**Background**
We are a start-up that serves emergency teams on industrial sites. When a team finds a leaking can, a loose cable or an unknown package, someone still has to walk up to it. The team needs a radio-controlled tracked robot with a manipulator arm that can look at, probe, pull and lift small objects while the operator stays away. We want the first robots with users this year and will learn from their use.

**Goals**
- Lift 5 kg with the arm level, 1.3 m from the axis about which it turns.
- Work from the floor to 1.5 m high, ahead and to both sides.
- Grip objects up to 60 mm across.
- Drive at 5 km/h, turn on the spot and climb short 20° ramps.
- Survive a flat drop of 80 mm off a kerb.
- Run one hour at the full 1,300 W, or three hours at a mean 450 W.
- Show the operator the way ahead, the way behind and the tool.

**Constraints**
- Ten robots a year.
- Parts and shop work of at most €35,000 a robot, and at most €5,000 of one-off tooling.
- For doorways and our van: at most 1.95 m long, 0.76 m wide and 1.35 m high with the arm stowed.
- At most 120 kg ready to run.
- At least 70 mm of ground clearance at rest.
- Outdoor use in rain, mud and dust.
- A stop button on the robot, or loss of radio control, must cut every drive. The robot must then stand still and hold its load, with video still on.
- Battery and electronics must be reachable on site without removing the arm.

**Design reasoning**

**What the robot has to push, hold and survive**

At 120 kg the robot weighs 1,177 N.
- Ramp, with a tenth of the wheel load for rolling: 1,177 × (sin 20° + 0.1 × cos 20°) = 513 N.
- Turn on the spot, friction 0.7, wheels on average 202 mm ahead of or behind their middle, tracks 596 mm apart, with the same tenth for rolling: 0.7 × 1,177 × 202 / 596 + 0.1 × 1,177 / 2 = 338 N a track.
- Payload: 5 × 9.81 × 1.3 = 64 N m at the arm's tilt axis.

**Decisions**

1. **A boom that telescopes.** A fixed boom with its load point 1.3 m ahead, 35 mm of hook beyond it and up to 0.81 m of robot behind the axis is 2.15 m long when level and misses the van; dipped 31° to fit, it leaves under 10 mm of height. A folding arm fits, but a 3 kg elbow drive at half reach adds 19 N m at the shoulder, or another 3.5 kg of ballast. I choose a 60 × 50 mm aluminium tube with a 38 mm square tube sliding 600 mm inside it. The load point moves from 884 to 1,484 mm.

2. **Ballast in the tail.** The boom is to balance when retracted. At 1.3 m the 3 kg of tube, wrist and claw has moved out 0.416 m, which adds 12 N m and makes 76 N m. A steel block of 42 × 82 × 130 mm (3.5 kg), 564 mm behind the axis, gives 19 N m. Without it the drive would need 95 N m against its rated 87.

3. **Tilt axis at 1,004 mm, on an open column.** With the boom 30° up, the tail's lowest corner is at 559 mm and passes over the lid at 461. At 42° down and fully out, the hook reaches the floor. Four 25 mm rods join two milled plates, and the slew drive hangs between them.
   - The controller keeps tilt between −42° and +30°. If it alone did so, a fault could let the tail crush a hand on the lid. A 16 mm pin in the shoulder plate, in a 26 mm polyurethane buffer, therefore meets the saddle's underside at both ends.
   - The drive's 120 N m press on it with 2.4 kN, 50 mm from the axis. I allow three times that for the loaded boom's swing, which bends the pin to about 190 MPa. Even with the buffer squeezed flat, the tail stays 58 mm over the lid. That spares a finger, but a hand needs 100 mm by ISO 13854. The upper stop must come 7° sooner; the load point then still rises to 1.6 m.

4. **One joint drive, used twice.** Slew needs far less than tilt: about 31 N m with the load out on a 20° side slope. A second, smaller design would still mean more drawings, jigs and spares for ten robots, so the cost aim decides for one.
   - A worm box would hold without a brake, but 0.5° of backlash is 13 mm at the hook.
   - A size 25 strain wave gear, 160:1, is rated at 87 N m. The motor's 1.25 N m could give 200 before losses, so the servo drive's current limit sets the peak at 120.
   - The 1 N m brake on the rotor holds about 160 N m at the output.
   - Two opposed taper roller bearings in the plate carry the boom, so the gear sees only torque.

5. **Slew of ±150° with cable loops.** This covers the front and both sides without a slip ring in the column. A lug meets two buffered pins at the ends.

6. **A bought actuator for the slide.** It is rated at 500 N. Pulled sideways at boom height, that is 502 N m, while the robot tips at 1,177 × 0.326 = 384 N m. The boom board therefore stops it at 250 N. It hangs between trunnions and a pin, so the boom's bending stays out of it. The inner tube runs on eight PTFE pads. At full stroke they stand 173 mm apart, and the payload puts 49 × 855 / 173 = 242 N on the rear ones.

7. **A hook and one finger.** The hook carries the load, so the claw motor only has to grip.
   - A 250 N pull at the hook's tip, 86 mm off its axis, bends the 10 mm rod to about 218 MPa. Mild steel would have almost no margin, so it is quenched 42CrMo4.
   - The finger opens 36°, or 79 mm at its tip. Its drive gives 10 N m, or 76 N there.
   - The same 5 kg on the hook's tip asks 4.2 N m of the roll motor, which gives 5. Its planetary gears do not lock, so without a brake the load would turn the claw and fall when power is cut. That takes at most 4.2 / 246 = 0.017 N m on the motor; its spring brake of 0.02 N m holds 4.9 N m at the claw. A much stronger one could overload the gears, which are rated at 6.

8. **Steel chain tracks.** A rubber belt of this length would need its own mould, which the tooling limit hardly allows for twenty belts a year. A bought conveyor chain of 40 links, pitch 63.5 mm, takes welded shoes.
   - Guide horns have 1.5 mm of side play in the wheels. The chain's bars have 2.5 mm to the sprocket discs, so the horns guide first.
   - The idler moves 38 mm, more than half a pitch, so a worn chain can be tightened until a link comes out.

9. **Track drives in the nose, battery at the stern.** They balance each other: 11.5 kg of gear motors against 12.3 kg. Each drive gives 20 N m, 45 at peak. On the 83 mm pitch radius that is 482 N for both tracks, or 1,084 N at peak. The sprocket shaft has its own two 6205 bearings, which keep track pull out of the gearbox.

10. **Sprung wheels.** Fixed axles with 3 mm of give would stop an 80 mm drop at a mean of about 28 g. Leading arms with 30 mm of upward travel and 10 mm of buffer bring the mean to (80 + 40) / 40 = 3 g. Each spring is squeezed 6 mm at rest: 6 × 86 N/mm × 42 / 140 = 155 N a wheel, or 126 kg on eight.

11. **Steel below, aluminium above.** The tub has 3 mm S355 sides, and the arm pivots are welded through wall and rail. The upper hull is 2 mm 5052, with a 10 mm plate under the column.

12. **Power and stop.** A 25.6 V, 60 Ah lithium iron phosphate pack holds 1,536 Wh. Stop button and radio watchdog are in series with the main contactor's coil and the boom's relay; nose, head and rear video is fed ahead of them.

**How each family is made for ten robots**
- Hull, lid and head: laser-cut and bent sheet. Hull and lid are also welded. Jigs place the holes in the two hull flanges.
- Column plates, shoulder and saddle: milled 6061. Each joint's bearing seats lie in one plate, on one axis.
- Shafts, hubs and joint housings: turned, then drilled or milled.
- Track shoes: investment cast, 800 a year. Web, grousers and horn are one piece, from the robot's only mould.
- Sprocket discs: laser-cut 450 HB wear plate, welded to a turned hub.
- Road wheels and idlers: turned PA6. Screws hold their aluminium hubs when heat or moisture widens the bore.
- Pad cages, lead clip and sheave bracket: sintered PA12, which needs no tooling for their pockets.
- Bought: chain, gear motors, reducers, frameless motors, actuator, bearings, battery, drivers, cameras and radio.

**Leads that must follow the arm**
- Three cables loop from the deck to the tilt drive, the head camera and a socket on the boom, which feeds the tail box.
- A spring reel and a sheave take up the wrist's lead over the 600 mm stroke. Two of its twelve ways release the roll's brake.
- A six-way slip ring feeds claw motor and claw camera.

**Order of assembly and service**
1. Weld and coat tub, upper hull and lid.
2. Fit track drives, idler axles, arms and wheels; wrap and tension the tracks.
3. Fit electronics tray and battery.
4. Screw the column's foot and rods to the deck from below, then the upper hull to the tub with twelve M5 screws. Fit the lid.
5. Press the stop pins into their plates, then build each joint drive into its plate on the bench; fit slew drive, shoulder, tilt drive and saddle.
6. Build slide, wrist and claw into the boom, choosing shims for 0.1 mm of play at each pad; clamp it in the saddle.
7. Fit the head; open the lid to connect the leads, then close it.

In service, four M6 screws free the lid. The 434 × 589 mm hatch passes the battery and gives access to the control board and fuses.

**Check against the brief**
- 5 kg at 1.3 m: met by calculation, 76 of 87 N m; the boom's balance is to be tested.
- Floor to 1.5 m: met; the load point rises to 1.75 m.
- Ahead and both sides: met, ±150°.
- 60 mm grip: met, 79 mm at the tip.
- 5 km/h: met, 6.1 km/h at 200 rpm.
- Turn on the spot: met for short turns, 28 N m at 120 kg and 32 at 138, against 20 rated and 45 peak.
- 20° ramp: drive force met for short climbs, 513 N at 120 kg and 590 at 138, against 1,084 peak; stability and parking brakes to be tested.
- 80 mm drop: to be tested. I estimate a peak of 2.4 kN a wheel from 100 mm, as the buffers close.
- Running time: met with a new, warm pack, 1.18 h at 1,300 W and 3.4 h at 450 W. Below 88% of its capacity (1,350 of 1,536 Wh) three hours are missed, so its loss to age and cold is to be worked out, and the pack enlarged if need be.
- Views: ahead and tool met by nose, head and claw cameras. Behind, **missed** close by: even from the top of its case, 60 mm over the lid and 458 mm ahead of the lid's rear edge, the rear camera sees the ground only from 521 × 458 / 60 = 3,977 mm on, or 3.4 m behind the tracks. It must move to the stern.
- Stowed size: met, 1.73 × 0.68 × 1.19 m, with the idlers fully back and the boom level.
- Mass: **missed**. I estimate 135 to 138 kg. No single piece gives back 18 kg cheaply, so I ask the buyer: is 138 kg acceptable, or are a lighter tub and tracks worth a higher price?
- Clearance: 78 mm under the arms' axle bosses with the hull level; how far the nose sinks on its springs at the real weight is to be tested.
- Rain, mud and dust: seals fitted, to be tested.
- Stop: every drive is cut, and tracks, slew, tilt and roll have brakes. Slide and claw rely on their screws and gearing; holding is to be tested.
- Access: met through the lid for battery, control board and fuses; to free the battery, its strap's two screws must be held from below, so studs welded to the tub's floor are to replace them. The track driver and servo drives reach forward under the deck; their front screws are to be tested with a long key.
- Ten a year, €35,000 and €5,000 of tooling: not costed; parts, shop hours, mould and jigs must be priced before release. The shared joint drive, bought chain, sheet hull and single mould serve them.

Weak spots, still open:
- 5 kg at full stroke takes about 90 N m, just over the tilt drive's rated 87. With that load the controller must end the stroke at 1.44 m.
- Steel grousers mark finished floors. I ask the buyer whether they need rubber pads.

**Tipping**
One more need is **missed**, and I do not accept it: the robot must not pull itself over.
- The 250 N limit does not cover dragging a hooked object by driving. The tracks pull up to 1,084 N, and 384 / 1.004 = 382 N sideways tips the robot. With the hook raised to 1.75 m, 384 / 1.75 = 219 N is enough. The hook needs a mount that carries the 5 kg but breaks away below the lowest tipping pull, and the slide must stop before the mount gives, not at 250 N. Still to be worked out are the lengthwise tipping pull and, from the lowest pull of all, the mount's form and both limits.

Breakaway mount, lower slide limit, earlier tilt stop, studs for the battery strap and a rear camera at the stern are not yet in the model that follows, and each holds up its release; so does the buyer's answer on mass.

design.py (build123d, millimetres) builds the pieces and their assembly, and ends with product, the parts list, where each made piece names the folder of its shop programs. Part 1 of 5:

FILE: design.py
"""Tracked robot with a slewing column and a balanced, telescopic boom. +y is forward, +x the robot's right; the origin lies on the floor under the slew axis."""
import contextlib
import functools
import math
from collections import defaultdict, namedtuple

from build123d import *


# ---------------------------------------------------------------- sizes
SLEW_ANGLE, TILT_ANGLE = 66, 3.5

# Tub
TUB_T, FLOOR_T, TUB_X, TUB_FRONT, TUB_REAR = 3, 2, 215, 362, -735
FLOOR_Z, CHINE_Z, TUB_TOP, FLOOR_FRONT, FLOOR_REAR = 85, 138, 273, 275, -660
TUB_IN, FLOOR_TOP, TUB_RIM = TUB_X - TUB_T, FLOOR_Z + FLOOR_T, TUB_TOP + FLOOR_T
FLANGE_X, FLANGE_FRONT, FLANGE_REAR, FLANGE_T = 255, 380, -755, 5
FOAM_T, FOAM_GAP = 3, 2  # gaskets and pad, free and squeezed
FLANGE_TOP = TUB_RIM + FOAM_GAP + FLANGE_T
FLANGE_SCREWS = [(s * 246, y) for s in (1, -1) for y in (340, 160, -100, -420, -720)] + [(x, -746) for x in (-70, 70)]
RAIL_W, RAIL_H, RAIL_WALL, RAIL_REAR, RAIL_FRONT, STRUT = 20, 30, 1.5, -651, -10, 25

# Upper hull and lid; the sizes are those of the sheets' inner faces
SKIN_T, WALL_X, WALL_REAR, WALL_TOP = 2, 233, -733, 383
NOSE_FOOT, SHOULDER_Z, DECK_X, DECK_FRONT, DECK_REAR, DECK_IN = 367, 400, 122, 79, -108, 474
DECK_Z = DECK_IN + SKIN_T
NOSE_ANGLE = math.degrees(math.atan2(DECK_IN - FLANGE_TOP, NOSE_FOOT - DECK_FRONT))
SHOULDER_Y = NOSE_FOOT - (SHOULDER_Z - FLANGE_TOP) / math.tan(math.radians(NOSE_ANGLE))
SEAT_T, COAMING_W = 10, 18
RIM_Z, RIM_LIP, RIM_FRONT = WALL_TOP + SKIN_T + FOAM_GAP, 12, -112
LID_T, LID_FOOT_FRONT, LID_X, LID_FRONT, LID_REAR, LID_TOP = 1.5, -117, 130, -140, -675, 461
TIE_D, TIE_RODS = 10, [(s * 245, y) for s in (1, -1) for y in (-199, -643)]
POST_W, POST_DEEP, POST_WALL, POST_Y, POST_TOP = 80, 40, 2, -8, 655
POST_CAP_Z, POST_CAP_T, POST_COLLAR_T, POST_CAP_SCREWS, STUB_X = 658, 3, 6, [(-32, 0), (32, 0)], -10
SMA_D, SMA_PITCH, SMA_NECK, SMA_TAIL, SMA_NUT = 6.35, 0.706, 11, 14, (8, 2)  # SMA bulkhead socket, 1/4-36
POST_X = FLANGE_X - POST_W / 2
HOOD_W, HOOD_FRONT, HOOD_LOW, HOOD_Z, HOOD_SCREWS, HOOD_SCREW_Z, LAMP_SCREWS = 110, 55, 620, POST_TOP + 2, (-28, 0, 28), 629, (-38, 38)
CONDUIT_Y, CONDUIT_XS = -86, (-42, -12, 18)
STOP_X, PEDESTAL_W, PEDESTAL_H = 58, 40, 42
RADIO_AT, RADIO_SCREWS = (5, -188), (-30, 30)
ISOLATOR_AT, ISOLATOR_SCREWS, ISOLATOR_HANDLE, CHARGE_AT = (-184, 303), (-24, 24), 52, (95, 338)
CAMERA_AT, CAMERA_DIP = (0, 238, 477), 25  # the nose camera's middle, and how far it looks down
BRACKET_UP, BRACKET_SCREWS = 250, (-35, 35)  # the bracket's middle, measured up the nose

# Running gear
TRACK_X, PITCH, LINKS, TEETH = 298, 63.5, 40, 8
PIN_LINE, RUN_FACE, CHAIN_IN, BAR_T, PIN_D, PIN_END, BARREL_D = 9, 7, 28, 3, 8, 43, 12
SHOE_GAP, SHOE_WEB, GROUSER_T, HORN_H, HORN_T = 12, 2, 2.5, 32, 5
SPROCKET_Y, SPROCKET_Z, SPROCKET_TIP, DISC_T, DISC_OUT, SPROCKET_HOLE, SPROCKET_HOLES_R = 306, 168, 92, 4, 40.5, 32, 61
SPROCKET_R = PITCH / 2 / math.sin(math.pi / TEETH)
IDLER_Y, IDLER_Z, IDLER_R, IDLER_HOLE, IDLER_HOLES_R = -668.3, 156, 90, 30, 56
WHEEL_R, WHEEL_W, WHEEL_FIRST, WHEEL_PITCH, WHEEL_DISH, HORN_GROOVE = 77, 62, 111, 202, 8, 8
WHEEL_Z = PIN_LINE + RUN_FACE + WHEEL_R
WHEEL_YS = [WHEEL_FIRST - k * WHEEL_PITCH for k in range(4)]
WHEEL_SEAT = WHEEL_W / 2 - WHEEL_DISH  # the bearings' outer faces, from the wheel's middle
WHEEL_FLOOR, WHEEL_RIM, WHEEL_HUB_D, WHEEL_HUB_FLANGE, WHEEL_HUB_PCD = -11, 7, 46, (66, 3), 56  # the inner side's recess, and the metal hub in it
ARM_X, ARM_BACK, ARM_UP, ARM_D, ARM_WALL, BOSS_D = 234, 140, 64, 20, 3, 30
PIVOT_D, PIVOT_COLLAR, PIVOT_BOSS_D, PIVOT_BUSH, PIVOT_SEAL = 20, 30, 32, (23, 25), (19.5, 1.8)  # the bush's outside and length, and the O-ring at each of its ends
ARM_SAG, ARM_SWING = 4, 12  # the arm's travel down and up from where it carries the robot at rest
ARM_L, ARM_DROOP = math.hypot(ARM_BACK, ARM_UP), math.degrees(math.atan2(ARM_UP, ARM_BACK))
PIVOT_Z = WHEEL_Z + ARM_UP
SPRING_OFFSET, SPRING_FROM, SPRING_TO, SPRING_D, SPRING_WIRE, SPRING_COILS, SPRING_FREE, LUG_T = 42, -5, 110, 34, 6, 7, 121, 6
DRUM_D, DRUM_OUT, RING_IN, DRUM_PCD, DRUM_SCREWS_FROM = 136, 252, 187, 78, 90
LABYRINTH_D, LABYRINTH_GAP, FLINGER = 58, 1, (46, 4)  # the drum's collar, its gap to the sprocket, and the sleeve's rim that runs in it
STOP_PIN_D, STOP_SPIGOT, STOP_FOOT, DROOP_STOP, BUFFER_D, BUFFER_L = 12, 8, (30, 3), 70, 24, 26
BUMP_D = 44  # a second spring, which also damps: it gives 10 mm beyond the arm's swing in a drop of 100 mm
TENSIONER_W, TENSIONER_H, TENSIONER_WALL, TENSIONER_FRONT, TENSIONER_CAP_T = 25, 50, 3, -653, 4
TENSION_TRAVEL, DRAW_BOLT_UP, DRAW_BOLT_L, IDLER_STUD = (-36, 2), 15, 70, 16  # the idler goes back by more than half a link
TENSIONER_X, TENSIONER_OUT = TUB_X + TENSIONER_W / 2, TUB_X + TENSIONER_W

# Electrics in the tub
BATTERY, BATTERY_Y, STRAP_W, STRAP_FOOT = (330, 172, 215), -514, 30, 28
STRAP_FEET = [(0, BATTERY_Y + s * (BATTERY[1] / 2 + 18)) for s in (1, -1)]
TRAY_Z, TRAY_T, TRAY_X, TRAY_REAR, TRAY_FRONT = FLOOR_TOP + 20, 4, 172, -375, -50
TRAY_WINDOWS = (-85, 85, -206, -168, 10), (-125, -5, -362, -336, 10)
TRAY_MOUNTS = [(s * 150, y) for s in (1, -1) for y in (-65, -360)]
DRIVER_AT, DRIVER_HOLES = (0, -115), [(x, y) for x in (-64, 64) for y in (-35, 35)]
SERVO_ATS, SERVO_HOLES = [(s * 125, -145) for s in (1, -1)], [(0, -52), (0, 52)]
CONTACTOR_AT, CONTACTOR_HOLES = (65, -255), [(0, -34), (0, 34)]
FUSE_AT, FUSE_HOLES = (135, -285), [(0, -46), (0, 46)]
BRANCH_AT, BRANCH_HOLES = (60, -338), [(-42, 0), (42, 0)]
BOARD_AT, BOARD_SIZE, BOARD_HOLES, BOARD_T = (-75, -275), (150, 100), [(x, y) for x in (-70, 70) for y in (-45, 45)], 1.6

# Column
PLATE_X, PLATE_Y, PLATE_R, PLATE_T, FOOT_T, COLUMN_TOP = 92, 64, 14, 40, 38, 868
ROD_D, ROD_SPIGOT, RODS = 25, (16, 5), [(x, y) for x in (-78, 78) for y in (-50, 50)]
ROD_L = COLUMN_TOP - PLATE_T - DECK_Z - FOOT_T
FOOT_GLAND = (20, -36)
FOOT_POCKETS = [((x0, y0, 0), (x1, y1, FOOT_T - 6), 10) for x0, x1, y0, y1 in ((-64, 64, -22, 56), (-85, 85, -22, 32), (-62, 4, -56, 0))]  # corners and radius
TOP_POCKETS = [((s * 54, -32, 0), (s * 86, 32, 24), 10) for s in (1, -1)]
SLEW_RANGE, SLEW_STOP_R, SLEW_PIN, SLEW_BUFFER_D, SLEW_LUG_W = 150, 76, (10, 24), 16, 16
SLEW_STOP_ANGLE = 180 - SLEW_RANGE - math.degrees(math.asin((SLEW_LUG_W + SLEW_BUFFER_D) / 2 / SLEW_STOP_R))

# Joint drive, the same for slew and tilt. z = 0 is the plate's face that carries it, and the output looks along +z
HOUSING_D, HOUSING_FLANGE, HOUSING_END, HOUSING_SCREWS = 96, 10, -55, [(x, y) for x in (-40, 40) for y in (-40, 40)]
MOTOR_FLANGE_D, MOTOR_FACE, MOTOR_D, MOTOR_END, CAP_D, CAP_END = 104, -80, 88, -138, 92, -170
OUTPUT_D, OUTPUT_FACE, OUTPUT_PCD, OUTPUT_DOWEL = 60, 43, 46, (6, 14)
GREASE_Z, GREASE_PORTS, VENT_R, VENT_ANGLE = -63, range(15, 360, 60), 27, -15
TAPER_BORE, TAPER_D, TAPER_T, TAPER_CUP, TAPER_LOW, TAPER_HIGH, PILOT_D = 45, 68, 15, 12, 12, 14, 74  # 32909, and the backs of its two cups
SPLINE_FACE, SPLINE_PCD, CUP_FACE, CUP_PCD, CUP_BOSS = -48, 75, -26.2, 30, 5.3  # strain wave set 25
RING_NUT, RING_NUT_PITCH, MAGNET_RING = (65, 10), 1.5, (40, 51, 8)  # DIN 981 KM 9, which preloads the taper bearings; the output's pole ring
HOUSING_SEAL, FLANGE_SEAL, OUTLET_SEAL, FLANGE_GAP = (80, 2), (88, 2), (20, 1.5), 0.2  # O-rings, each squeezed by a quarter; the gap that the clamped circular spline leaves
STATOR_FACE, STATOR_L, MOTOR_WALL, BRAKE_FACE, BRAKE_PCD, BRAKE_L, TIE_PCD = -104, 18, -110, -121, 48, 32, 79
KEEPER_PCD, WAVE_WASHER_GAP, WAVE_WASHER_H = 41, 0.6, 0.8  # the 6002 is held both ways, and the 608 floats on a wave washer
READER_Z, OUTLET_Z, SENSOR_FACE, SENSOR_PCD = -19, -153, -160, 50
OUTLET_FLAT, SPOT_FACE, READER_GLAND, CAP_SEAM = 43.5, 1.2, (-62, -155), (-153.5, -152.5, 0.5)  # the outlet's seat from the axis; the gland's angle and height; the seam's edges and depth
LEAD_R, LEAD_ANGLES = 30.5, (255, 265, 275, 285)  # three phases and the Hall sensors
SENSOR_D, SENSOR_PLUG, SENSOR_TURN = 60, (-10, -21), -15  # the board is turned so that its screws miss the outlet's thread

# Shoulder, in the slewing frame
TILT_Z, SHOULDER_Y2, SHOULDER_UP, FOOT_TOP = 1004, 66, 60, 883
EAR_SCREWS = [(y, z) for y in (-23, 23) for z in (891, 904)]
TAB_SCREWS, TAB, TAB_T, BONDING_SCREW = [(41, 899), (57, 899)], (32, 81, 886, 911), 3, (-48, 930)
TILT_RANGE = -42, 30
TILT_PIN, TILT_BUFFER_D = (16, 40), 26  # one pin under the saddle ends the tilt both ways

# Boom, from the tilt axis
BOOM_W, BOOM_H, BOOM_WALL, BOOM_X, BOOM_REAR, BOOM_FRONT = 50, 60, 4, 56, -610, 641
BOOM_LEFT, BOOM_RIGHT = BOOM_X - BOOM_W / 2, BOOM_X + BOOM_W / 2
LEG_W, LEG_WALL, LEG_LOW, BALLAST, BALLAST_SCREWS = 90, 3, -162, (42, 82, 130), (-70, -135)
SADDLE_REAR, SADDLE_FRONT, SADDLE_LOW, SADDLE_TOP, CLAMP_T = -62, 76, -56, 60, 8
SADDLE_PLAY, JAW_PLAY, SADDLE_LEAD = 0.5, 1, (41, -38)  # room for the extruded tube's tolerance and its coat; the way of the actuator's lead
CLAMP_SCREWS = [(y, z) for y in (-42, 56) for z in (-43, 43)]
HEAD_X, HEAD_W, HEAD_REAR, HEAD_CHIN, HEAD_FRONT, HEAD_LOW, HEAD_TOP, HEAD_T = 83, 80, -91, 123, 194, 90, 180, 2
CAMERA_X, RAIL_HALF, HEAD_RAIL_REAR = HEAD_X - 4, 30, -62
RAIL_SCREWS, HEAD_PILLARS, HEAD_CAMERA_SCREWS = [(62, -15), (62, 35)], [(58, -52), (108, 75)], [(CAMERA_X, 15), (CAMERA_X, 45)]
TRIM_GAP, TRIM_SQUEEZE, TRIM_GRIP, TRIM_LIP = 2, 0.5, 4, 1  # the edge seal between the head's tray and hood
BOX_REAR, BOX_FRONT, BOX_LOW, BOX_PLATE_T, BOX_WALL = -340, -242, -92, 3, 5
GASKET_T, GASKET_GAP, BOX_LEADS = 1.5, 1.2, [(64, -61), (58, -44)]  # the cover's gasket, free and squeezed; the leads to reel and actuator
BOX_SCREWS = [(y, z) for y in (BOX_REAR + 6, BOX_FRONT - 6) for z in (-36, BOX_LOW + 6)]
BOOM_BOARD_AT, BOOM_BOARD_SIZE, BOOM_BOARD_HOLES = ((BOX_REAR + BOX_FRONT) / 2, -61), (74, 50), [(u, v) for u in (-22, 22) for v in (-15, 15)]
HANGER_SCREWS, REEL_AT, REEL_D, REEL_SCREWS, SERVICE_AT = [(BOX_REAR + 14, -12), (BOX_FRONT - 14, -12)], (-204, -76), 72, (-14, 14), (-298, -59)
CLIP_AT, CLIP_H, CLIP_SCREWS = (64, -178), 24, [(46, -168), (46, -188)]
SHEAVE_R, SHEAVE_D, SHEAVE_W, SHEAVE_X, SHEAVE_Z = 20, 44, 8, 60, -16  # the reel's lead runs round it, SHEAVE_R from its axis
SHEAVE_Y, GUIDE_BASE_T, GUIDE_CHEEK, GUIDE_SCREWS = REEL_AT[0] + SHEAVE_R, 6.5, 8.5, [(-6, 30), (6, 30)]
STROKE, INNER, INNER_WALL, INNER_REAR, INNER_FRONT, SLIDER_REAR, SLIDER_FRONT, BUSH_L = 600, 38, 2, -156, 648, -160, -122, 36
PAD_W, PAD_L, PAD_SHIM_T, PAD_PLAY, REAR_PADS, FRONT_PADS = 30, 20, 0.4, 0.1, -144, 629  # the shims are chosen to leave this play at each pad
WIPER, WIPER_GRIP = 46, 0.2
TUBE_PLAY = 0.3  # at each side of what goes into an extruded tube
SLIDER_PIN, GLAND_SEAT, BUSH_SCREW_Y, MOUNT_PIN_Y = (-11, -128), INNER_REAR + 6, 611, 634
ACT_X, BLOCK_W, BLOCK_H, BLOCK_L, BLOCK_YS, BLOCK_SCREWS = 10, 42, 54, 120, (188, 490), [(y, z) for y in (14, 106) for z in (-22.5, 22.5)]
ACT_REAR, ACT_MOTOR_D, ACT_D, COVER_D = 140, 38, 35, 40
TRUNNION_Y, TRUNNION, STAGE_FROM, STAGE_D, PUSH_D = 236, (6, 12, 4), 250, 26, 18  # the trunnions' thread, length and plain shank
BLOCK_BORES, COVER_WALL, COVER_SEAT, LUG_D, LUG_BORE = (36, 38), 1.5, 3, 29, 20  # the actuator hangs free between its trunnions and the lug's pin
GEARHEAD_PILOT, GEARHEAD_PCD, GEARHEAD_SHAFT, ROLL_KEY = 20, 26, 8, (3, 3, 10, 603)  # face of the 32 mm planetary gearhead
GUARD_D, TOP_EYES, LOW_EYES, EYE_Z, EYE_SHANK = 6, (194, 302, 456), (302, 456, 576), 35, 5
MOUNT_REAR, MOUNT_FACE, ROLL_BEARINGS, ROLL_PLATE_T, LUG_PIN_Y = 600, 654, (615, 647), 4, 644
ROLL_CORNERS, ROLL_LEAD, ROLL_MOTOR_END = [(13.5, 13.5), (-13.5, -13.5)], (13, -13), MOUNT_REAR - ROLL_PLATE_T - 135
ROLL_INDEX, INDEX_SWITCH, MAGNET_AT, INDEX_MAGNET = (-13, 13), (3.9, 20), (13, 13), (4, 2)  # the roll's home mark
COLLAR_D, COLLAR_H, SLIP_RING_D, WRIST_SEAL, WRIST_LEAD, WRIST_SLEEVE = 45, 6, 40, (52, 4), (17, 0), (4.5, 6, 7)
WRIST_FLANGE, SHELL_FROM, SHELL_TO, SHELL_D, NOSE_D, CLAW_FACE, CLAW_FRONT = (662, 669), 655, 743, 65, 44, 733, 785
JAW_GAP, CLAW_BORE, CLAW_SCREW_X, CLAW_NUT_Y, CLAW_NUT_L, FINGER_PIVOT, FINGER_LEVER, CLAW_OPEN = 8.2, 16, -9.5, 737.5, 24, (12, 758), 14, 36
SLOT_FLOOR, PLUNGER_SEAL, PLUNGER_GROOVE, PLUNGER_TAB = 750, (15.5, 1.5), (18.3, 747, 749), (12, 4)  # the O-ring and its groove's diameter and ends; the tab's reach and length
CLAW_MOTOR_D, CLAW_MOTOR_L, CLAW_CAMERA, CLAW_CAMERA_AT = 22, 66, (5.5, 30), (5.5, -13.5)
HOOK_D, HOOK_X, HOOK_FROM, HOOK_KNEE, HOOK_R, HOOK_TIP, HOOK_PIN_Y, GRIP_D, GRIP_L = 10, -6, 771, 914, 30, 52, 776, 14, 50
FINGER_TIP, FINGER_HOLLOW, FINGER_TEETH, TOOTH_H = 889, (13, 848), 5, 2

# ISO 261 coarse pitches, ISO 273 clearance holes, screw heads and ball bearings
COARSE = {2: 0.4, 2.5: 0.45, 3: 0.5, 4: 0.7, 5: 0.8, 6: 1, 8: 1.25, 10: 1.5, 12: 1.75, 16: 2}
CLEAR = {2: 2.4, 2.5: 2.9, 3: 3.4, 4: 4.5, 5: 5.5, 6: 6.6, 8: 9, 10: 11, 12: 13.5}
CAP_HEAD = {2: 3.8, 2.5: 4.5, 3: 5.5, 4: 7, 5: 8.5, 6: 10, 8: 13, 10: 16, 12: 18}
BUTTON_HEAD = {3: (5.7, 1.65), 4: (7.6, 2.2), 5: (9.5, 2.75), 6: (10.5, 3.3), 8: (14, 4.4)}
SUNK_HEAD, LEAD_IN, GROMMET_D, LEAD_D = 2.24, 0.5, 12, 5
NYLON_PRESS, SEAT_PRESS, RING_PRESS, PIN_PRESS = 0.1, 0.04, 0.016, 0.02  # interference in nylon; of taper cups and bushes; of ball bearings in aluminium; of dowel pins
WHEEL_PRESS = 0.03  # of the wheels' bearings, whose outer rings turn under the load
BEARINGS = {"608": (8, 22, 7), "6002": (15, 32, 9), "6203": (17, 40, 12), "6205": (25, 52, 15), "6903": (17, 30, 7)}

# ---------------------------------------------------------------- features
X, Y, Z = Vector(1, 0, 0), Vector(0, 1, 0), Vector(0, 0, 1)
Bore = namedtuple("Bore", "at way d depth pitch fit counterbore countersink")
Thread = namedtuple("Thread", "d pitch start end")
_features = defaultdict(list)


def piece(make):
    """Builds a piece once, and keeps with it the holes, threads and turned section that the shop needs."""
    @functools.cache
    @functools.wraps(make)
    def built(*sizes):
        _features.clear()
        part = make(*sizes)
        built.features[sizes] = {kind: list(_features[kind]) for kind in ("holes", "threads", "section")}
        return part
    built.features = {}
    return built


def features(make, *sizes):
    make(*sizes)
    return make.features[sizes]


def polar(r, angle):
    return r * math.cos(math.radians(angle)), r * math.sin(math.radians(angle))


def ring(pcd, count, z, start=0):
    return [(*polar(pcd / 2, start + 360 * k / count), z) for k in range(count)]


def on(at, z=Z, x=None):
    """The place at a point, with its z axis along z."""
    z = Vector(z).normalized()
    return Location(Plane(origin=at, z_dir=z, x_dir=x or (Y if abs(z.X) > 0.9 else X - z * z.X)))


def block(x0, x1, y0, y1, z0, z1, mode=Mode.ADD):
    with Locations(((x0 + x1) / 2, (y0 + y1) / 2, (z0 + z1) / 2)):
        Box(abs(x1 - x0), abs(y1 - y0), abs(z1 - z0), mode=mode)


def bar(d, length, at=(0, 0, 0), way=Z, mode=Mode.ADD):
    with Locations(on(at, way)):
        Cylinder(d / 2, length, align=(Align.CENTER, Align.CENTER, Align.MIN), mode=mode)


def outline(points, plane=Plane.XY):
    """A face through points (u, v); a third number rounds that corner, or chamfers it if negative."""
    runs = []
    for before, here, after in zip(points[-1:] + points[:-1], points, points[1:] + points[:1]):
        p, size = Vector(*here[:2]), here[2] if len(here) > 2 else 0
        a, b = (Vector(*before[:2]) - p).normalized(), (Vector(*after[:2]) - p).normalized()
        half = math.radians(a.get_angle(b)) / 2
        back = size / math.tan(half) if size > 0 else -size
        runs.append((p + a * back, p + (a + b).normalized() * (size / math.sin(half) - size) if size > 0 else None, p + b * back))
    edges = []
    for (start, mid, end), following in zip(runs, runs[1:] + runs[:1]):
        if (start - end).length > 1e-6:
            edges.append(Edge.make_line(start, end) if mid is None else Edge.make_three_point_arc(start, mid, end))
        if (end - following[0]).length > 1e-6:
            edges.append(Edge.make_line(end, following[0]))
    return plane.location * Face(Wire(edges))


def oblong(u0, u1, v0, v1, r=0):
    return [(u0, v0, r), (u1, v0, r), (u1, v1, r), (u0, v1, r)]


def square(size, r=0):
    return oblong(-size / 2, size / 2, -size / 2, size / 2, r)


def slab(points, start, end, plane=Plane.XY, mode=Mode.ADD):
    """An outline, extruded between two heights over its plane."""
    extrude(outline(points, plane.offset(start)), amount=end - start, dir=plane.z_dir, mode=mode)


def turned(points):
    """A section of points (r, z), revolved about z."""
    _features["section"].append(points)
    revolve(outline(points, Plane.XZ), Axis.Z)


def sleeve(bore, outside, start, end, edge=0):
    turned([(bore / 2, start), (outside / 2, start, -edge), (outside / 2, end, -edge), (bore / 2, end)])


def drilled(points, d, depth, way=-Z, pitch=0, fit=False, counterbore=None, countersink=0):
    """Holes from their mouths along way. pitch: tapped to depth, over a longer core hole; fit: reamed or bored H7; counterbore: (diameter, depth)."""
    mouth, r, countersink = [(0, 0)], d / 2, countersink or (d + 2 * LEAD_IN) * (fit and d > 12)
    if counterbore:
        mouth += [(counterbore[0] / 2, 0), (counterbore[0] / 2, counterbore[1]), (r, counterbore[1])]
    elif countersink:
        mouth += [(countersink / 2, 0), (r, countersink / 2 - r)]
    else:
        mouth += [(r, 0)]
    floor = [(r - pitch / 2, depth), (r - pitch / 2, depth + 2 * pitch), (0, depth + 2 * pitch)] if pitch else [(0, depth)]
    cutter = Solid.revolve(outline(mouth + [(r, depth)] + floor, Plane.XZ), 360, Axis.Z)
    add([on(p, way) * cutter for p in points], mode=Mode.SUBTRACT)
    _features["holes"] += [Bore(Vector(p), Vector(way).normalized(), d, depth, pitch, fit, counterbore, countersink) for p in points]


def tapped(points, m, depth, way=-Z, pitch=None, **mouth):
    drilled(points, m, depth, way, pitch or COARSE[m], **mouth)


def clear(points, m, depth, way=-Z, sunk=False, counterbore=0):
    """Clearance holes for screws of size m, with a countersink or a counterbore of that depth."""
    drilled(points, CLEAR[m], depth, way, countersink=SUNK_HEAD * m * sunk, counterbore=(math.ceil(CAP_HEAD[m] + 0.5), counterbore) if counterbore else None)


def threaded(d, pitch, start, end):
    _features["threads"].append(Thread(d, pitch, start, end))


def keyseat(width, depth, d, start, end, side=1):
    """DIN 6885 keyseat with round ends, on the +y or -y side of a shaft along z."""
    slab(oblong(-width / 2, width / 2, start, end, width / 2), side * (depth - d / 2), side * (-d / 2 - 1), Plane.XZ, Mode.SUBTRACT)


def folded(t, r, *panels):
    """Sheet of thickness t, bent with the inner radius r. Each panel is a loop of points on one face of the sheet, and shares an edge with an earlier one; the metal lies on the side from which the first runs anticlockwise."""
    loops = [[Vector(p) for p in panel] for panel in panels]
    normal = lambda loop: sum((a.cross(b) for a, b in zip(loop, loop[1:] + loop[:1])), Vector()).normalized()
    sides = lambda loop: list(zip(range(len(loop)), [*range(1, len(loop)), 0]))
    trimmed, bends = [list(loop) for loop in loops], []
    for k in range(1, len(loops)):
        for parent in range(k):
            shared = [(i, j) for i, j in sides(loops[parent]) if loops[parent][i] in loops[k] and loops[parent][j] in loops[k]]
            if shared:
                break
        i, j = shared[0]
        a, b = loops[parent][i], loops[parent][j]
        if (loops[k].index(a), loops[k].index(b)) in sides(loops[k]):
            loops[k].reverse()
            trimmed[k].reverse()
        edge, n, m = (b - a).normalized(), normal(loops[parent]), normal(loops[k])
        angle, convex = n.get_angle(m), n.cross(m).dot(edge) > 0
        back = (r if convex else r + t) * math.tan(math.radians(angle / 2))
        for p in (a, b):
            trimmed[parent][loops[parent].index(p)] += n.cross(edge) * back
            trimmed[k][loops[k].index(p)] -= m.cross(edge) * back
        a, b = a + n.cross(edge) * back, b + n.cross(edge) * back
        strip = Face(Wire.make_polygon([a, b, b + n * t, a + n * t]))
        bends.append(Solid.revolve(strip, angle, Axis(a - n * r, edge) if convex else Axis(a + n * (r + t), -edge)))
    add([Solid.extrude(Face(Wire.make_polygon(cut)), normal(loop) * t) for cut, loop in zip(trimmed, loops)] + bends)


def strip(t, r, path, x0, x1):
    """A band from x0 to x1, bent along a path of points (y, z); the metal lies to the left of the path."""
    folded(t, r, *[[(x0, *a), (x1, *a), (x1, *b), (x0, *b)] for a, b in zip(path, path[1:])])


def channel(t, half, z, y0, y1, cheek, x=0):
    """A top at height z with two cheeks bent down, x - half to x + half inside; cheek: their further corners (y, z), from y1 round to y0."""
    top = [(x - half, y0, z), (x + half, y0, z), (x + half, y1, z), (x - half, y1, z)]
    folded(t, t, top, *[[(x + s * half, *p) for p in [(y0, z), (y1, z), *cheek]] for s in (1, -1)])


def track_path():
    """The 40 pins (y, z), from the rear end of the ground run forward, and the sprocket's phase."""
    def ramp(corner, centre, r_pins, links, side):
        d = math.dist(corner, centre)
        turn = math.degrees(math.acos((d * d + r_pins ** 2 - (links * PITCH) ** 2) / (2 * d * r_pins)))
        angle = math.degrees(math.atan2(corner[1] - centre[1], corner[0] - centre[0])) + side * turn
        end = Vector(*centre) + Vector(*polar(r_pins, angle))
        return [Vector(*corner) + (end - Vector(*corner)) * k / links for k in range(1, links)], angle
    ground = [Vector(WHEEL_FIRST + 17 - k * PITCH, PIN_LINE) for k in range(10, -1, -1)]
    sprocket, idler, idler_pins = (SPROCKET_Y, SPROCKET_Z), (IDLER_Y, IDLER_Z), math.hypot(IDLER_R + RUN_FACE, PITCH / 2)
    front, phase = ramp(tuple(ground[-1])[:2], sprocket, SPROCKET_R, 4, 1)
    rear, start = ramp(tuple(ground[0])[:2], idler, idler_pins, 3, -1)
    front += [Vector(*sprocket) + Vector(*polar(SPROCKET_R, phase + k * 360 / TEETH)) for k in range(4)]
    rear += [Vector(*idler) + Vector(*polar(idler_pins, start - k * 2 * math.degrees(math.asin(PITCH / 2 / idler_pins)))) for k in range(6)]
    count, span, low, high = LINKS + 1 - len(ground + front + rear), rear[-1] - front[-1], 1e-6, 0.1
    for _ in range(50):  # the upper run sags in an arc that takes up the slack
        step = (low + high) / 2
        low, high = (step, high) if PITCH * math.sin(count * step / 2) / math.sin(step / 2) > span.length else (low, step)
    top, heading = [front[-1]], math.atan2(span.Y, span.X) + step * (count - 1) / 2
    for k in range(count - 1):
        top.append(top[-1] + Vector(*polar(PITCH, math.degrees(heading - k * step))))
    return ground + front + top[1:] + rear[::-1], phase


TRACK_PINS, SPROCKET_PHASE = track_path()
LINK_PLACES = [Location((0, a.X, a.Y), (math.degrees(math.atan2(b.Y - a.Y, b.X - a.X)), 0, 0)) for a, b in zip(TRACK_PINS, TRACK_PINS[1:] + TRACK_PINS[:1])]
ARM_PLACES = [Location((0, y - ARM_BACK, PIVOT_Z), (-ARM_DROOP, 0, 0)) for y in WHEEL_YS]  # y runs along the arm
ARM_STOPS = Rot(-ARM_SAG, 0, 0) * Pos(0, DROOP_STOP, -(ARM_D + BUFFER_D) / 2), Rot(ARM_SWING, 0, 0) * Pos(0, ARM_L, (BOSS_D + BUMP_D) / 2)  # under the arm and over the axle
SLEW_STOPS = [polar(SLEW_STOP_R, s * SLEW_STOP_ANGLE) for s in (1, -1)]
TILT_STOP = polar((TILT_BUFFER_D / 2 - SADDLE_LOW) / math.cos(math.radians((TILT_RANGE[1] - TILT_RANGE[0]) / 2)), sum(TILT_RANGE) / 2 - 90)  # from the tilt axis; the saddle's underside meets it at both ends
STOP_PINS = [tuple((arm * stop).position)[1:] for arm in ARM_PLACES for stop in ARM_STOPS]
NOSE = Location((0, NOSE_FOOT, FLANGE_TOP), (-NOSE_ANGLE, 0, 0)) * Pos(0, -BRACKET_UP, SKIN_T)  # on the nose's outer face, under the camera
CAMERA = Location(CAMERA_AT, (-CAMERA_DIP, 0, 0))
CAMERA_SCREWS = [(-52, -4), (-12, -4)]


# ---------------------------------------------------------------- tub
TUB_SIDE = [(TUB_REAR, TUB_TOP), (TUB_REAR, CHINE_Z), (FLOOR_REAR, FLOOR_Z), (FLOOR_FRONT, FLOOR_Z), (TUB_FRONT, CHINE_Z), (TUB_FRONT, TUB_TOP)]


@piece
def make_tub_floor():
    with BuildPart() as floor:
        strip(FLOOR_T, FLOOR_T, TUB_SIDE, -TUB_IN, TUB_IN)
        clear([(*p, FLOOR_TOP) for p in TRAY_MOUNTS], 6, FLOOR_T)
        clear([(*p, FLOOR_TOP) for p in STRAP_FEET], 5, FLOOR_T)
    return floor.part


@piece
def make_tub_side():
    """Drawn flat: x is the robot's y, and y its height."""
    with BuildPart() as side:
        slab([TUB_SIDE[0], *[(*p, 2 * FLOOR_T) for p in TUB_SIDE[1:-1]], TUB_SIDE[-1]], 0, TUB_T)
        drilled([(SPROCKET_Y, SPROCKET_Z, TUB_T)], 62.4, TUB_T)
        clear([(SPROCKET_Y + u, SPROCKET_Z + v, z) for u, v, z in ring(DRUM_PCD, 6, TUB_T) + ring(DRUM_PCD, 2, TUB_T, DRUM_SCREWS_FROM)], 6, TUB_T)
        drilled([(y - ARM_BACK, PIVOT_Z, TUB_T) for y in WHEEL_YS], PIVOT_D + 0.2, TUB_T)
        drilled([(*p, TUB_T) for p in STOP_PINS], STOP_SPIGOT + 0.2, TUB_T)
    return side.part


def flange_ring(t, inside_x):
    slab(oblong(-FLANGE_X, FLANGE_X, FLANGE_REAR, FLANGE_FRONT, 3), 0, t)
    slab(oblong(-inside_x, inside_x, TUB_REAR + 6, TUB_FRONT - 6, 6), 0, t, mode=Mode.SUBTRACT)


@piece
def make_tub_flange():
    with BuildPart() as flange:
        flange_ring(FLOOR_T, TUB_IN + 0.5)
        drilled([(*p, FLOOR_T) for p in FLANGE_SCREWS], 7, FLOOR_T)  # for blind rivet nuts M5
    return flange.part


@piece
def make_hull_gasket():
    with BuildPart() as gasket:
        flange_ring(FOAM_T, WALL_X - 4)
        drilled([(*p, FOAM_T) for p in FLANGE_SCREWS], 10.5, FOAM_T)  # a rivet nut's head and a washer in each hole limit the squeeze
    return gasket.part


def rail_tube(width, height, start, end):
    x, y = width / 2, height / 2
    slab(oblong(-x, x, -y, y, 2 * RAIL_WALL), start, end)
    slab(oblong(RAIL_WALL - x, x - RAIL_WALL, RAIL_WALL - y, y - RAIL_WALL, RAIL_WALL), start, end, mode=Mode.SUBTRACT)


@piece
def make_tub_rail():
    """Rectangular tube that backs the four pivot pins."""
    with BuildPart() as rail:
        rail_tube(RAIL_W, RAIL_H, RAIL_REAR, RAIL_FRONT)
        drilled([(RAIL_W / 2, 0, y - ARM_BACK) for y in WHEEL_YS], PIVOT_D + 0.1, RAIL_W, -X)
    return rail.part


@piece
def make_battery_tray():
    half = BATTERY[0] / 2 + 1
    with BuildPart() as tray:
        strip(SKIN_T, SKIN_T, [(half, 30), (half, SKIN_T), (-half, SKIN_T), (-half, 30)], -30, 30)
    return tray.part


@piece
def make_battery_strap():
    half, top = BATTERY[1] / 2 + 0.5, SKIN_T + BATTERY[2] + FOAM_GAP
    with BuildPart() as strap:
        strip(SKIN_T, SKIN_T, [(-half - STRAP_FOOT, 0), (-half, 0), (-half, top), (half, top), (half, 0), (half + STRAP_FOOT, 0)], -STRAP_W / 2, STRAP_W / 2)
        clear([(x, y - BATTERY_Y, SKIN_T) for x, y in STRAP_FEET], 5, SKIN_T)
    return strap.part


@piece
def make_battery_pad():
    with BuildPart() as pad:
        slab(oblong(-STRAP_W / 2, STRAP_W / 2, 10 - BATTERY[1] / 2, BATTERY[1] / 2 - 10), 0, FOAM_T)
    return pad.part


def spread(centre, holes, z):
    return [(centre[0] + u, centre[1] + v, z) for u, v in holes]


@piece
def make_electronics_tray():
    with BuildPart() as tray:
        slab(oblong(-TRAY_X, TRAY_X, TRAY_REAR, TRAY_FRONT, 8), 0, TRAY_T)
        slab(oblong(-60, 60, -40, 40, 10), 0, TRAY_T, Plane(origin=BOARD_AT), Mode.SUBTRACT)  # air under the board
        for window in TRAY_WINDOWS:
            slab(oblong(*window), 0, TRAY_T, mode=Mode.SUBTRACT)
        clear([(*p, TRAY_T) for p in TRAY_MOUNTS], 6, TRAY_T)
        for centre, holes in [(DRIVER_AT, DRIVER_HOLES), (CONTACTOR_AT, CONTACTOR_HOLES), (FUSE_AT, FUSE_HOLES), (BRANCH_AT, BRANCH_HOLES), *[(p, SERVO_HOLES) for p in SERVO_ATS]]:
            tapped(spread(centre, holes, TRAY_T), 4, TRAY_T)
        tapped(spread(BOARD_AT, BOARD_HOLES, TRAY_T), 3, TRAY_T)
    return tray.part


@piece
def make_control_board():
    with BuildPart() as board:
        slab(oblong(-BOARD_SIZE[0] / 2, BOARD_SIZE[0] / 2, -BOARD_SIZE[1] / 2, BOARD_SIZE[1] / 2), 0, BOARD_T)
        drilled(spread((0, 0), BOARD_HOLES, BOARD_T), 3.2, BOARD_T)
    return board.part


# ---------------------------------------------------------------- upper hull and lid
@piece
def make_hull_flange():
    with BuildPart() as flange:
        flange_ring(FLANGE_T, WALL_X - 4)
        clear([(*p, FLANGE_T) for p in FLANGE_SCREWS], 5, FLANGE_T, sunk=True)
        clear([(*p, 0) for p in TIE_RODS], 6, FLANGE_T, Z, sunk=True)
    return flange.part


@piece
def make_nose_and_deck():
    both = lambda half: [*half, *[(-x, y, z) for x, y, z in half[::-1]]]
    with BuildPart() as skin:
        folded(SKIN_T, SKIN_T, both([(DECK_X, DECK_REAR, DECK_IN), (DECK_X, DECK_FRONT, DECK_IN)]),
               both([(DECK_X, DECK_FRONT, DECK_IN), (WALL_X, SHOULDER_Y, SHOULDER_Z), (WALL_X, NOSE_FOOT, FLANGE_TOP)]),
               both([(DECK_X, DECK_REAR, DECK_IN), (WALL_X, DECK_REAR, SHOULDER_Z), (WALL_X, DECK_REAR, WALL_TOP)]))
        clear([(*p, DECK_Z) for p in RODS], 10, SKIN_T)
        drilled([(x, CONDUIT_Y, DECK_Z) for x in CONDUIT_XS], 20.5, SKIN_T)
        slab(square(PEDESTAL_W - 7, 3), DECK_IN, DECK_Z, Plane(origin=(STOP_X, CONDUIT_Y)), Mode.SUBTRACT)
        drilled([(*FOOT_GLAND, DECK_Z)], GROMMET_D, SKIN_T)
        inward = -NOSE.z_axis.direction
        clear([(NOSE * Pos(0, y, 0)).position for y in BRACKET_SCREWS], 4, SKIN_T, inward)
        drilled([NOSE.position], GROMMET_D, SKIN_T, inward)
    return skin.part


def facet_hole(s):
    """Where a post's lead leaves the hull; z points inward."""
    up = Vector(s * (DECK_X - WALL_X), 0, DECK_IN - SHOULDER_Z).normalized()
    return on(Vector(s * WALL_X, POST_Y, SHOULDER_Z) + up * 32, up.cross(Y) * s)


def upper_side(s):
    wall = [(WALL_REAR, FLANGE_TOP), (NOSE_FOOT, FLANGE_TOP), (SHOULDER_Y, SHOULDER_Z), (DECK_REAR, SHOULDER_Z), (DECK_REAR, WALL_TOP), (WALL_REAR, WALL_TOP)]
    facet = [(s * WALL_X, SHOULDER_Y, SHOULDER_Z), (s * DECK_X, DECK_FRONT, DECK_IN), (s * DECK_X, DECK_REAR, DECK_IN), (s * WALL_X, DECK_REAR, SHOULDER_Z)]
    folded(SKIN_T, SKIN_T, [(s * WALL_X, *p) for p in wall[::s]], facet)
    drilled([facet_hole(s).position], GROMMET_D, SKIN_T, -facet_hole(s).z_axis.direction)


@piece
def make_upper_side_right():
    with BuildPart() as side:
        upper_side(1)
    return side.part


@piece
def make_upper_side_left():
    with BuildPart() as side:
        upper_side(-1)
    return side.part


@piece
def make_rear_wall():
    """Drawn flat: y is the height."""
    with BuildPart() as wall:
        slab(oblong(-WALL_X - SKIN_T, WALL_X + SKIN_T, FLANGE_TOP, WALL_TOP), 0, SKIN_T)
        drilled([(*ISOLATOR_AT, SKIN_T)], 16.5, SKIN_T)
        clear([(ISOLATOR_AT[0] + u, ISOLATOR_AT[1], SKIN_T) for u in ISOLATOR_SCREWS], 4, SKIN_T)
        drilled([(*CHARGE_AT, SKIN_T)], 16.2, SKIN_T)
    return wall.part


def coaming_ring(t):
    x, rear, front = WALL_X + SKIN_T, WALL_REAR - SKIN_T, DECK_REAR - SKIN_T
    slab(oblong(-x, x, rear, front), 0, t)
    slab(oblong(COAMING_W - x, x - COAMING_W, rear + COAMING_W, front - COAMING_W, 8), 0, t, mode=Mode.SUBTRACT)


@piece
def make_coaming():
    with BuildPart() as coaming:
        coaming_ring(SKIN_T)
    return coaming.part


@piece
def make_lid_gasket():
    with BuildPart() as gasket:
        coaming_ring(FOAM_T)
    return gasket.part


@piece
def make_column_seat():
    """Stiffens the deck under the column."""
    with BuildPart() as seat:
        slab(oblong(4 - DECK_X, DECK_X - 4, DECK_REAR + 4, DECK_FRONT - 8, 6), 0, SEAT_T)
        slab(oblong(STOP_X - 24, STOP_X + 24, DECK_REAR - 10, CONDUIT_Y + 21, 6), 0, SEAT_T, mode=Mode.SUBTRACT)
        clear([(*p, SEAT_T) for p in RODS], 10, SEAT_T)
        tapped([(x, CONDUIT_Y, SEAT_T) for x in CONDUIT_XS], 20, SEAT_T, pitch=1.5)
        drilled([(*FOOT_GLAND, SEAT_T)], GROMMET_D, SEAT_T)
        slab(oblong(-60, 60, -20, 40, 15), 0, SEAT_T, mode=Mode.SUBTRACT)
    return seat.part


@piece
def make_stop_pedestal():
    """Lifts the stop button over the column's foot and the glands."""
    with BuildPart() as pedestal:
        slab(square(PEDESTAL_W, 5), 0, PEDESTAL_H)
        slab(square(PEDESTAL_W - 5, 6), 0, PEDESTAL_H - SKIN_T, mode=Mode.SUBTRACT)
        drilled([(0, 0, PEDESTAL_H)], 22.3, SKIN_T)  # IEC 60947 panel hole
    return pedestal.part


def post(top):
    """Rectangular tube about its own middle, coped on the -x side to the hull's wall and shoulder."""
    half, deep, slope = POST_W / 2, POST_DEEP / 2, (DECK_IN - SHOULDER_Z) / (WALL_X - DECK_X)
    slab(oblong(-half, half, -deep, deep, 2 * POST_WALL), FLANGE_TOP, top)
    slab(oblong(POST_WALL - half, half - POST_WALL, POST_WALL - deep, deep - POST_WALL, POST_WALL), FLANGE_TOP, top, mode=Mode.SUBTRACT)
    x, z = WALL_X + SKIN_T + 0.3 - POST_X, SHOULDER_Z + 1.4
    slab([(x, FLANGE_TOP - 10), (x, z, 7), (-half - 10, z + (x + half + 10) * slope), (-half - 10, FLANGE_TOP - 10)], -deep, deep, Plane.XZ, Mode.SUBTRACT)


@piece
def make_aerial_post():
    with BuildPart() as tube:
        post(POST_CAP_Z - POST_COLLAR_T)
    return tube.part


@piece
def make_lamp_post():
    """It stands half turned round, so that its +y face looks to the rear."""
    with BuildPart() as tube:
        post(POST_TOP)
        drilled([(x, POST_DEEP / 2, HOOD_SCREW_Z) for x in HOOD_SCREWS], 6, POST_WALL, -Y)  # for blind rivet nuts M4
        drilled([(0, -POST_DEEP / 2, POST_TOP - 16)], 10, POST_WALL, Y)
        drilled([(POST_W / 2, 0, FLANGE_TOP + 6)], 6, POST_WALL, -X)  # drain
    return tube.part


POST_END = oblong(-POST_W / 2, POST_W / 2, -POST_DEEP / 2, POST_DEEP / 2, 2 * POST_WALL)


@piece
def make_post_collar():
    """Welded on the aerial post and ground flush."""
    with BuildPart() as collar:
        slab(POST_END, 0, POST_COLLAR_T)
        slab(oblong(-25, 25, -13, 13, 5), 0, POST_COLLAR_T, mode=Mode.SUBTRACT)
        tapped(spread((0, 0), POST_CAP_SCREWS, POST_COLLAR_T), 4, POST_COLLAR_T)
    return collar.part


@piece
def make_post_cap():
    """It comes off with the aerial's socket and the slack of its lead."""
    with BuildPart() as cap:
        slab(POST_END, 0, POST_CAP_T)
        drilled([(STUB_X, 0, POST_CAP_T)], 6.5, POST_CAP_T)  # SMA panel hole
        clear(spread((0, 0), POST_CAP_SCREWS, POST_CAP_T), 4, POST_CAP_T)
    return cap.part


@piece
def make_lamp_hood():
    """z = 0 is the underside of its roof."""
    half, rear, low = HOOD_W / 2 - SKIN_T, -POST_DEEP / 2, HOOD_LOW - HOOD_Z
    with BuildPart() as hood:
        folded(SKIN_T, SKIN_T, [(3 - half, rear, 0), (half - 3, rear, 0), (half, rear + 3, 0), (half, HOOD_FRONT, 0), (-half, HOOD_FRONT, 0), (-half, rear + 3, 0)],
               [(3 - half, rear, 0), (half - 3, rear, 0), (half - 3, rear, low), (3 - half, rear, low)],
               *[[(s * half, rear + 3, 0), (s * half, HOOD_FRONT, 0), (s * half, HOOD_FRONT, low), (s * half, rear + 3, low)] for s in (1, -1)])
        clear([(x, rear - SKIN_T, HOOD_SCREW_Z - HOOD_Z) for x in HOOD_SCREWS], 4, SKIN_T, Y)
        clear([(x, 36, SKIN_T) for x in LAMP_SCREWS], 4, SKIN_T)
    return hood.part


@piece
def make_lid_rim():
    x, rear, z, low = FLANGE_X - SKIN_T, FLANGE_REAR + SKIN_T, RIM_Z, RIM_Z + SKIN_T - RIM_LIP
    with BuildPart() as rim:
        folded(SKIN_T, SKIN_T, [(3 - x, rear, z), (x - 3, rear, z), (x, rear + 3, z), (x, RIM_FRONT, z), (-x, RIM_FRONT, z), (-x, rear + 3, z)],
               [(3 - x, rear, z), (x - 3, rear, z), (x - 3, rear, low), (3 - x, rear, low)],
               *[[(s * x, rear + 3, z), (s * x, RIM_FRONT, z), (s * x, RIM_FRONT, low), (s * x, rear + 3, low)] for s in (1, -1)])
        slab(oblong(16 - WALL_X, WALL_X - 16, WALL_REAR + 16, RIM_FRONT - 18, 8), z, z + SKIN_T, mode=Mode.SUBTRACT)
        clear([(*p, z + SKIN_T) for p in TIE_RODS], 6, SKIN_T)
    return rim.part


@piece
def make_lid():
    """A hipped roof; its four corner seams are welded."""
    z, low, gap = LID_TOP - LID_T, RIM_Z + SKIN_T, 2
    top = [Vector(*p[:2], z) for p in oblong(-LID_X, LID_X, LID_REAR, LID_FRONT)]
    foot = [Vector(*p[:2], low) for p in oblong(-WALL_X, WALL_X, WALL_REAR, LID_FOOT_FRONT)]
    flaps = []
    for k in range(4):
        a, b, c, d = top[k - 1], top[k], foot[k], foot[k - 1]
        way = (b - a).normalized()
        flaps.append([a + way * gap, b - way * gap, b + (c - b) * 0.06 - way * 0.2, c - way * 0.2, d + way * 0.2, a + (d - a) * 0.06 + way * 0.2])
    with BuildPart() as lid:
        folded(LID_T, LID_T, [p for flap in flaps for p in flap[:2]], *flaps)
        clear([(RADIO_AT[0] + x, RADIO_AT[1], LID_TOP) for x in RADIO_SCREWS], 5, LID_T)
        drilled([(*RADIO_AT, LID_TOP)], 12, LID_T)
    return lid.part


TIE_L = RIM_Z - FLANGE_TOP


@piece
def make_tie_rod():
    with BuildPart() as rod:
        turned([(0, 0), (TIE_D / 2, 0, -0.4), (TIE_D / 2, TIE_L, -0.4), (0, TIE_L)])
        tapped([(0, 0, 0)], 6, 14, Z)
        tapped([(0, 0, TIE_L)], 6, 14)
    return rod.part


@piece
def make_camera_hood():
    with BuildPart() as hood:
        channel(SKIN_T, 28, 21, -88, 100, [(100, 12), (78, -21), (-88, -21)])
        for s in (1, -1):
            clear([(s * (28 + SKIN_T), *p) for p in CAMERA_SCREWS], 5, SKIN_T, -X * s)
    return hood.part


BRACKET = NOSE * Rot(0, 180, 0)  # drawn upside down: its back lies on the nose
BRACKET_X, BRACKET_Y, BRACKET_HOLES = 28 + SKIN_T, 50, [tuple((BRACKET.inverse() * CAMERA * Pos(0, *p)).position)[1:] for p in CAMERA_SCREWS]
CHEEK = [(BRACKET_Y, -14), (BRACKET_HOLES[1][0] + 10, BRACKET_HOLES[1][1] - 9), (BRACKET_HOLES[0][0] - 10, BRACKET_HOLES[0][1] - 9), (-BRACKET_Y, -14)]


@piece
def make_camera_bracket():
    """The back and one cheek: the channel is too deep for the brake, so the other cheek is welded on."""
    with BuildPart() as bracket:
        folded(SKIN_T, SKIN_T, [(*p[:2], -SKIN_T) for p in oblong(-BRACKET_X, BRACKET_X, -BRACKET_Y, BRACKET_Y)], [(-BRACKET_X, *p) for p in [(-BRACKET_Y, -SKIN_T), (BRACKET_Y, -SKIN_T), *CHEEK]])
        clear([(-BRACKET_X - SKIN_T, *p) for p in BRACKET_HOLES], 5, SKIN_T, X)
        clear([(0, y, 0) for y in BRACKET_SCREWS], 4, SKIN_T)
        drilled([(0, 0, 0)], GROMMET_D + 8, SKIN_T)  # room for the grommet's lip
    return bracket.part


@piece
def make_camera_cheek():
    with BuildPart() as cheek:
        slab([(-BRACKET_Y, 0), (BRACKET_Y, 0), *CHEEK], BRACKET_X, BRACKET_X + SKIN_T, SIDE)
        clear([(BRACKET_X + SKIN_T, *p) for p in BRACKET_HOLES], 5, SKIN_T, -X)
    return cheek.part

# ---------------------------------------------------------------- running gear; round pieces have z outward, and the robot's x as their height
@piece
def make_track_shoe():
    """Cast web with two grousers and the guide horn; the link's first pin lies on the x axis."""
    a, b, under, mid = SHOE_GAP, PITCH - SHOE_GAP, RUN_FACE - SHOE_WEB, PITCH / 2
    with BuildPart() as shoe:
        slab([(a, RUN_FACE), (a, under), (a + 7, under, 1.5), (a + 7, -PIN_LINE), (a + 7 + GROUSER_T, -PIN_LINE), (a + 7 + GROUSER_T, under, 1.5), (b - 7 - GROUSER_T, under, 1.5),
              (b - 7 - GROUSER_T, -PIN_LINE), (b - 7, -PIN_LINE), (b - 7, under, 1.5), (b, under), (b, RUN_FACE)], 0.05 - CHAIN_IN, CHAIN_IN - 0.05, Plane.YZ)
        slab([(mid - 9, RUN_FACE), (mid + 9, RUN_FACE), (mid + 4, RUN_FACE + HORN_H, 3), (mid - 4, RUN_FACE + HORN_H, 3)], -HORN_T / 2, HORN_T / 2, Plane.YZ)
        fillet(shoe.faces().filter_by(Axis.Z).filter_by_position(Axis.Z, RUN_FACE - 0.1, RUN_FACE + 0.1)[0].inner_wires()[0].edges(), 0.8)
    return shoe.part


@piece
def make_sprocket_disc():
    seat, flank = PIN_D / 2 + 0.15, 35
    tip = SPROCKET_R - seat / math.sin(math.radians(flank))
    gap = [(tip, 0, seat), *[(tip + 40 * math.cos(math.radians(flank)), s * 40 * math.sin(math.radians(flank))) for s in (-1, 1)]]
    with BuildPart() as disc:
        sleeve(40.2, 2 * SPROCKET_TIP, 0, DISC_T)
        for k in range(TEETH):
            slab(gap, 0, DISC_T, Plane.XY.rotated((0, 0, k * 360 / TEETH)), Mode.SUBTRACT)
        drilled(ring(2 * SPROCKET_HOLES_R, TEETH, DISC_T, 180 / TEETH), SPROCKET_HOLE, DISC_T)
    return disc.part


HUB_IN, HUB_OUT, HUB_SEAT, HUB_MOUTH = TRACK_X - DISC_OUT, TRACK_X + DISC_OUT, TRACK_X + 24, 34
DRIVE_BEARINGS, DRIVE_KEY, GEARBOX_KEY = (RING_IN + 4, DRUM_OUT - 26), (8, 7, 50, HUB_IN + 6), (6, 6, 45, 138)  # keys: width, height, length, start
SLEEVE_BORE, SLEEVE_D, DRUM_COLLAR = 25.04, 30, HUB_IN - LABYRINTH_GAP


@piece
def make_sprocket_hub():
    with BuildPart() as hub:
        turned([(12.5, HUB_IN, -0.5), (20, HUB_IN, -0.5), (20, HUB_IN + DISC_T), (21.5, HUB_IN + DISC_T), (21.5, HUB_OUT - DISC_T), (20, HUB_OUT - DISC_T), (20, HUB_OUT, -0.5),
                (HUB_MOUTH / 2, HUB_OUT), (HUB_MOUTH / 2, HUB_SEAT), (12.5, HUB_SEAT)])
        block(-4, 4, 0, 15.8, HUB_IN, HUB_SEAT, Mode.SUBTRACT)  # DIN 6885 keyway
    return hub.part


@piece
def make_drive_shaft():
    inner, outer = DRIVE_BEARINGS
    with BuildPart() as shaft:
        turned([(0, 116), (9.99, 116, -1), (9.99, RING_IN + 1), (12.5, RING_IN + 1, -0.6), (12.5, inner + 15), (15.5, inner + 15), (15.5, outer), (12.5, outer), (12.5, HUB_SEAT - 1, -1), (0, HUB_SEAT - 1)])
        keyseat(8, 4, 25, DRIVE_KEY[3], DRIVE_KEY[3] + DRIVE_KEY[2])
        keyseat(6, 3.5, 20, GEARBOX_KEY[3], GEARBOX_KEY[3] + GEARBOX_KEY[2])
        tapped([(0, 0, HUB_SEAT - 1)], 10, 22)
        tapped([(0, 0, 116)], 8, 16, Z)
    return shaft.part


@piece
def make_seal_sleeve():
    """A hardened and ground land for the seal's two lips."""
    start, (d, t) = DRIVE_BEARINGS[1] + 15, FLINGER
    with BuildPart() as spacer:
        turned([(SLEEVE_BORE / 2, start), (SLEEVE_D / 2, start, -1), (SLEEVE_D / 2, HUB_IN - t, 0.6), (d / 2, HUB_IN - t), (d / 2, HUB_IN, -0.5), (SLEEVE_BORE / 2, HUB_IN)])
    return spacer.part


DRIVE_SEAT, WHEEL_BORE = (BEARINGS["6205"][1] - RING_PRESS) / 2, (BEARINGS["6203"][1] - WHEEL_PRESS) / 2
DRUM_RECESS = 48, 63, TUB_X, DRUM_OUT - 5


def recess(inner, outer, start, end):
    """A ring-shaped pocket that saves weight or takes an O-ring."""
    revolve(outline(oblong(inner, outer, start, end), Plane.XZ), Axis.Z, mode=Mode.SUBTRACT)


@piece
def make_drive_drum():
    seat, r = DRIVE_BEARINGS[1] + 15, DRUM_D / 2
    with BuildPart() as drum:
        turned([(DRIVE_SEAT, TUB_IN - 4, -0.6), (30.98, TUB_IN - 4, -0.6), (30.98, TUB_X), (r, TUB_X, -1), (r, DRUM_OUT, -3), (LABYRINTH_D / 2, DRUM_OUT), (LABYRINTH_D / 2, DRUM_COLLAR, -0.5),
                (23.5, DRUM_COLLAR, -0.6), (23.5, DRUM_OUT - 7), (22.5, DRUM_OUT - 7), (22.5, seat), (DRIVE_SEAT, seat)])
        clear(ring(DRUM_PCD, 6, DRUM_OUT), 6, DRUM_OUT - TUB_X, counterbore=7)
        clear(ring(DRUM_PCD, 2, DRUM_OUT, DRUM_SCREWS_FROM), 6, DRUM_OUT - TUB_X, counterbore=7)  # these hold the drum while the motor is off
        recess(*DRUM_RECESS)
    return drum.part


@piece
def make_bearing_ring():
    """The inner bearing floats in it, and it carries the gearbox on its pilot.."""
    seat, floor = BEARINGS["6205"][1] / 2 + 0.01, DRIVE_BEARINGS[0] - 0.3
    with BuildPart() as holder:
        turned([(23, RING_IN - 3), (29.98, RING_IN - 3, -0.6), (29.98, RING_IN), (47, RING_IN, -1), (47, TUB_IN, -1), (31, TUB_IN, -0.6), (31, TUB_IN - 5), (seat, TUB_IN - 5, -0.6), (seat, floor), (23, floor)])
        clear(ring(DRUM_PCD, 6, TUB_IN), 6, TUB_IN - RING_IN)
        tapped(ring(DRUM_PCD, 2, TUB_IN, DRUM_SCREWS_FROM), 6, 15)
    return holder.part


def twin_wheel(r, dish):
    """Dished outside and recessed inside; the hub's screws hold it when heat or moisture widens its bore."""
    w, g, root, bore = WHEEL_W / 2, HORN_GROOVE / 2, r - HORN_H - 2, (WHEEL_HUB_D - NYLON_PRESS) / 2
    turned([(root, g), (r, g), (r, w, -3), (dish + 4, w), (dish, WHEEL_SEAT), (bore, WHEEL_SEAT), (bore, WHEEL_FLOOR, -1), (r - WHEEL_RIM, WHEEL_FLOOR, 2), (r - WHEEL_RIM, -w), (r, -w, -3), (r, -g), (root, -g)])
    tapped(ring(WHEEL_HUB_PCD, 3, WHEEL_FLOOR, 30), 4, 19, Z)


@piece
def make_road_wheel():
    with BuildPart() as wheel:
        twin_wheel(WHEEL_R, 50)
    return wheel.part


@piece
def make_idler():
    with BuildPart() as wheel:
        twin_wheel(IDLER_R, 76)
        drilled(ring(2 * IDLER_HOLES_R, 6, WHEEL_FLOOR), IDLER_HOLE, WHEEL_SEAT - WHEEL_FLOOR, Z)
    return wheel.part
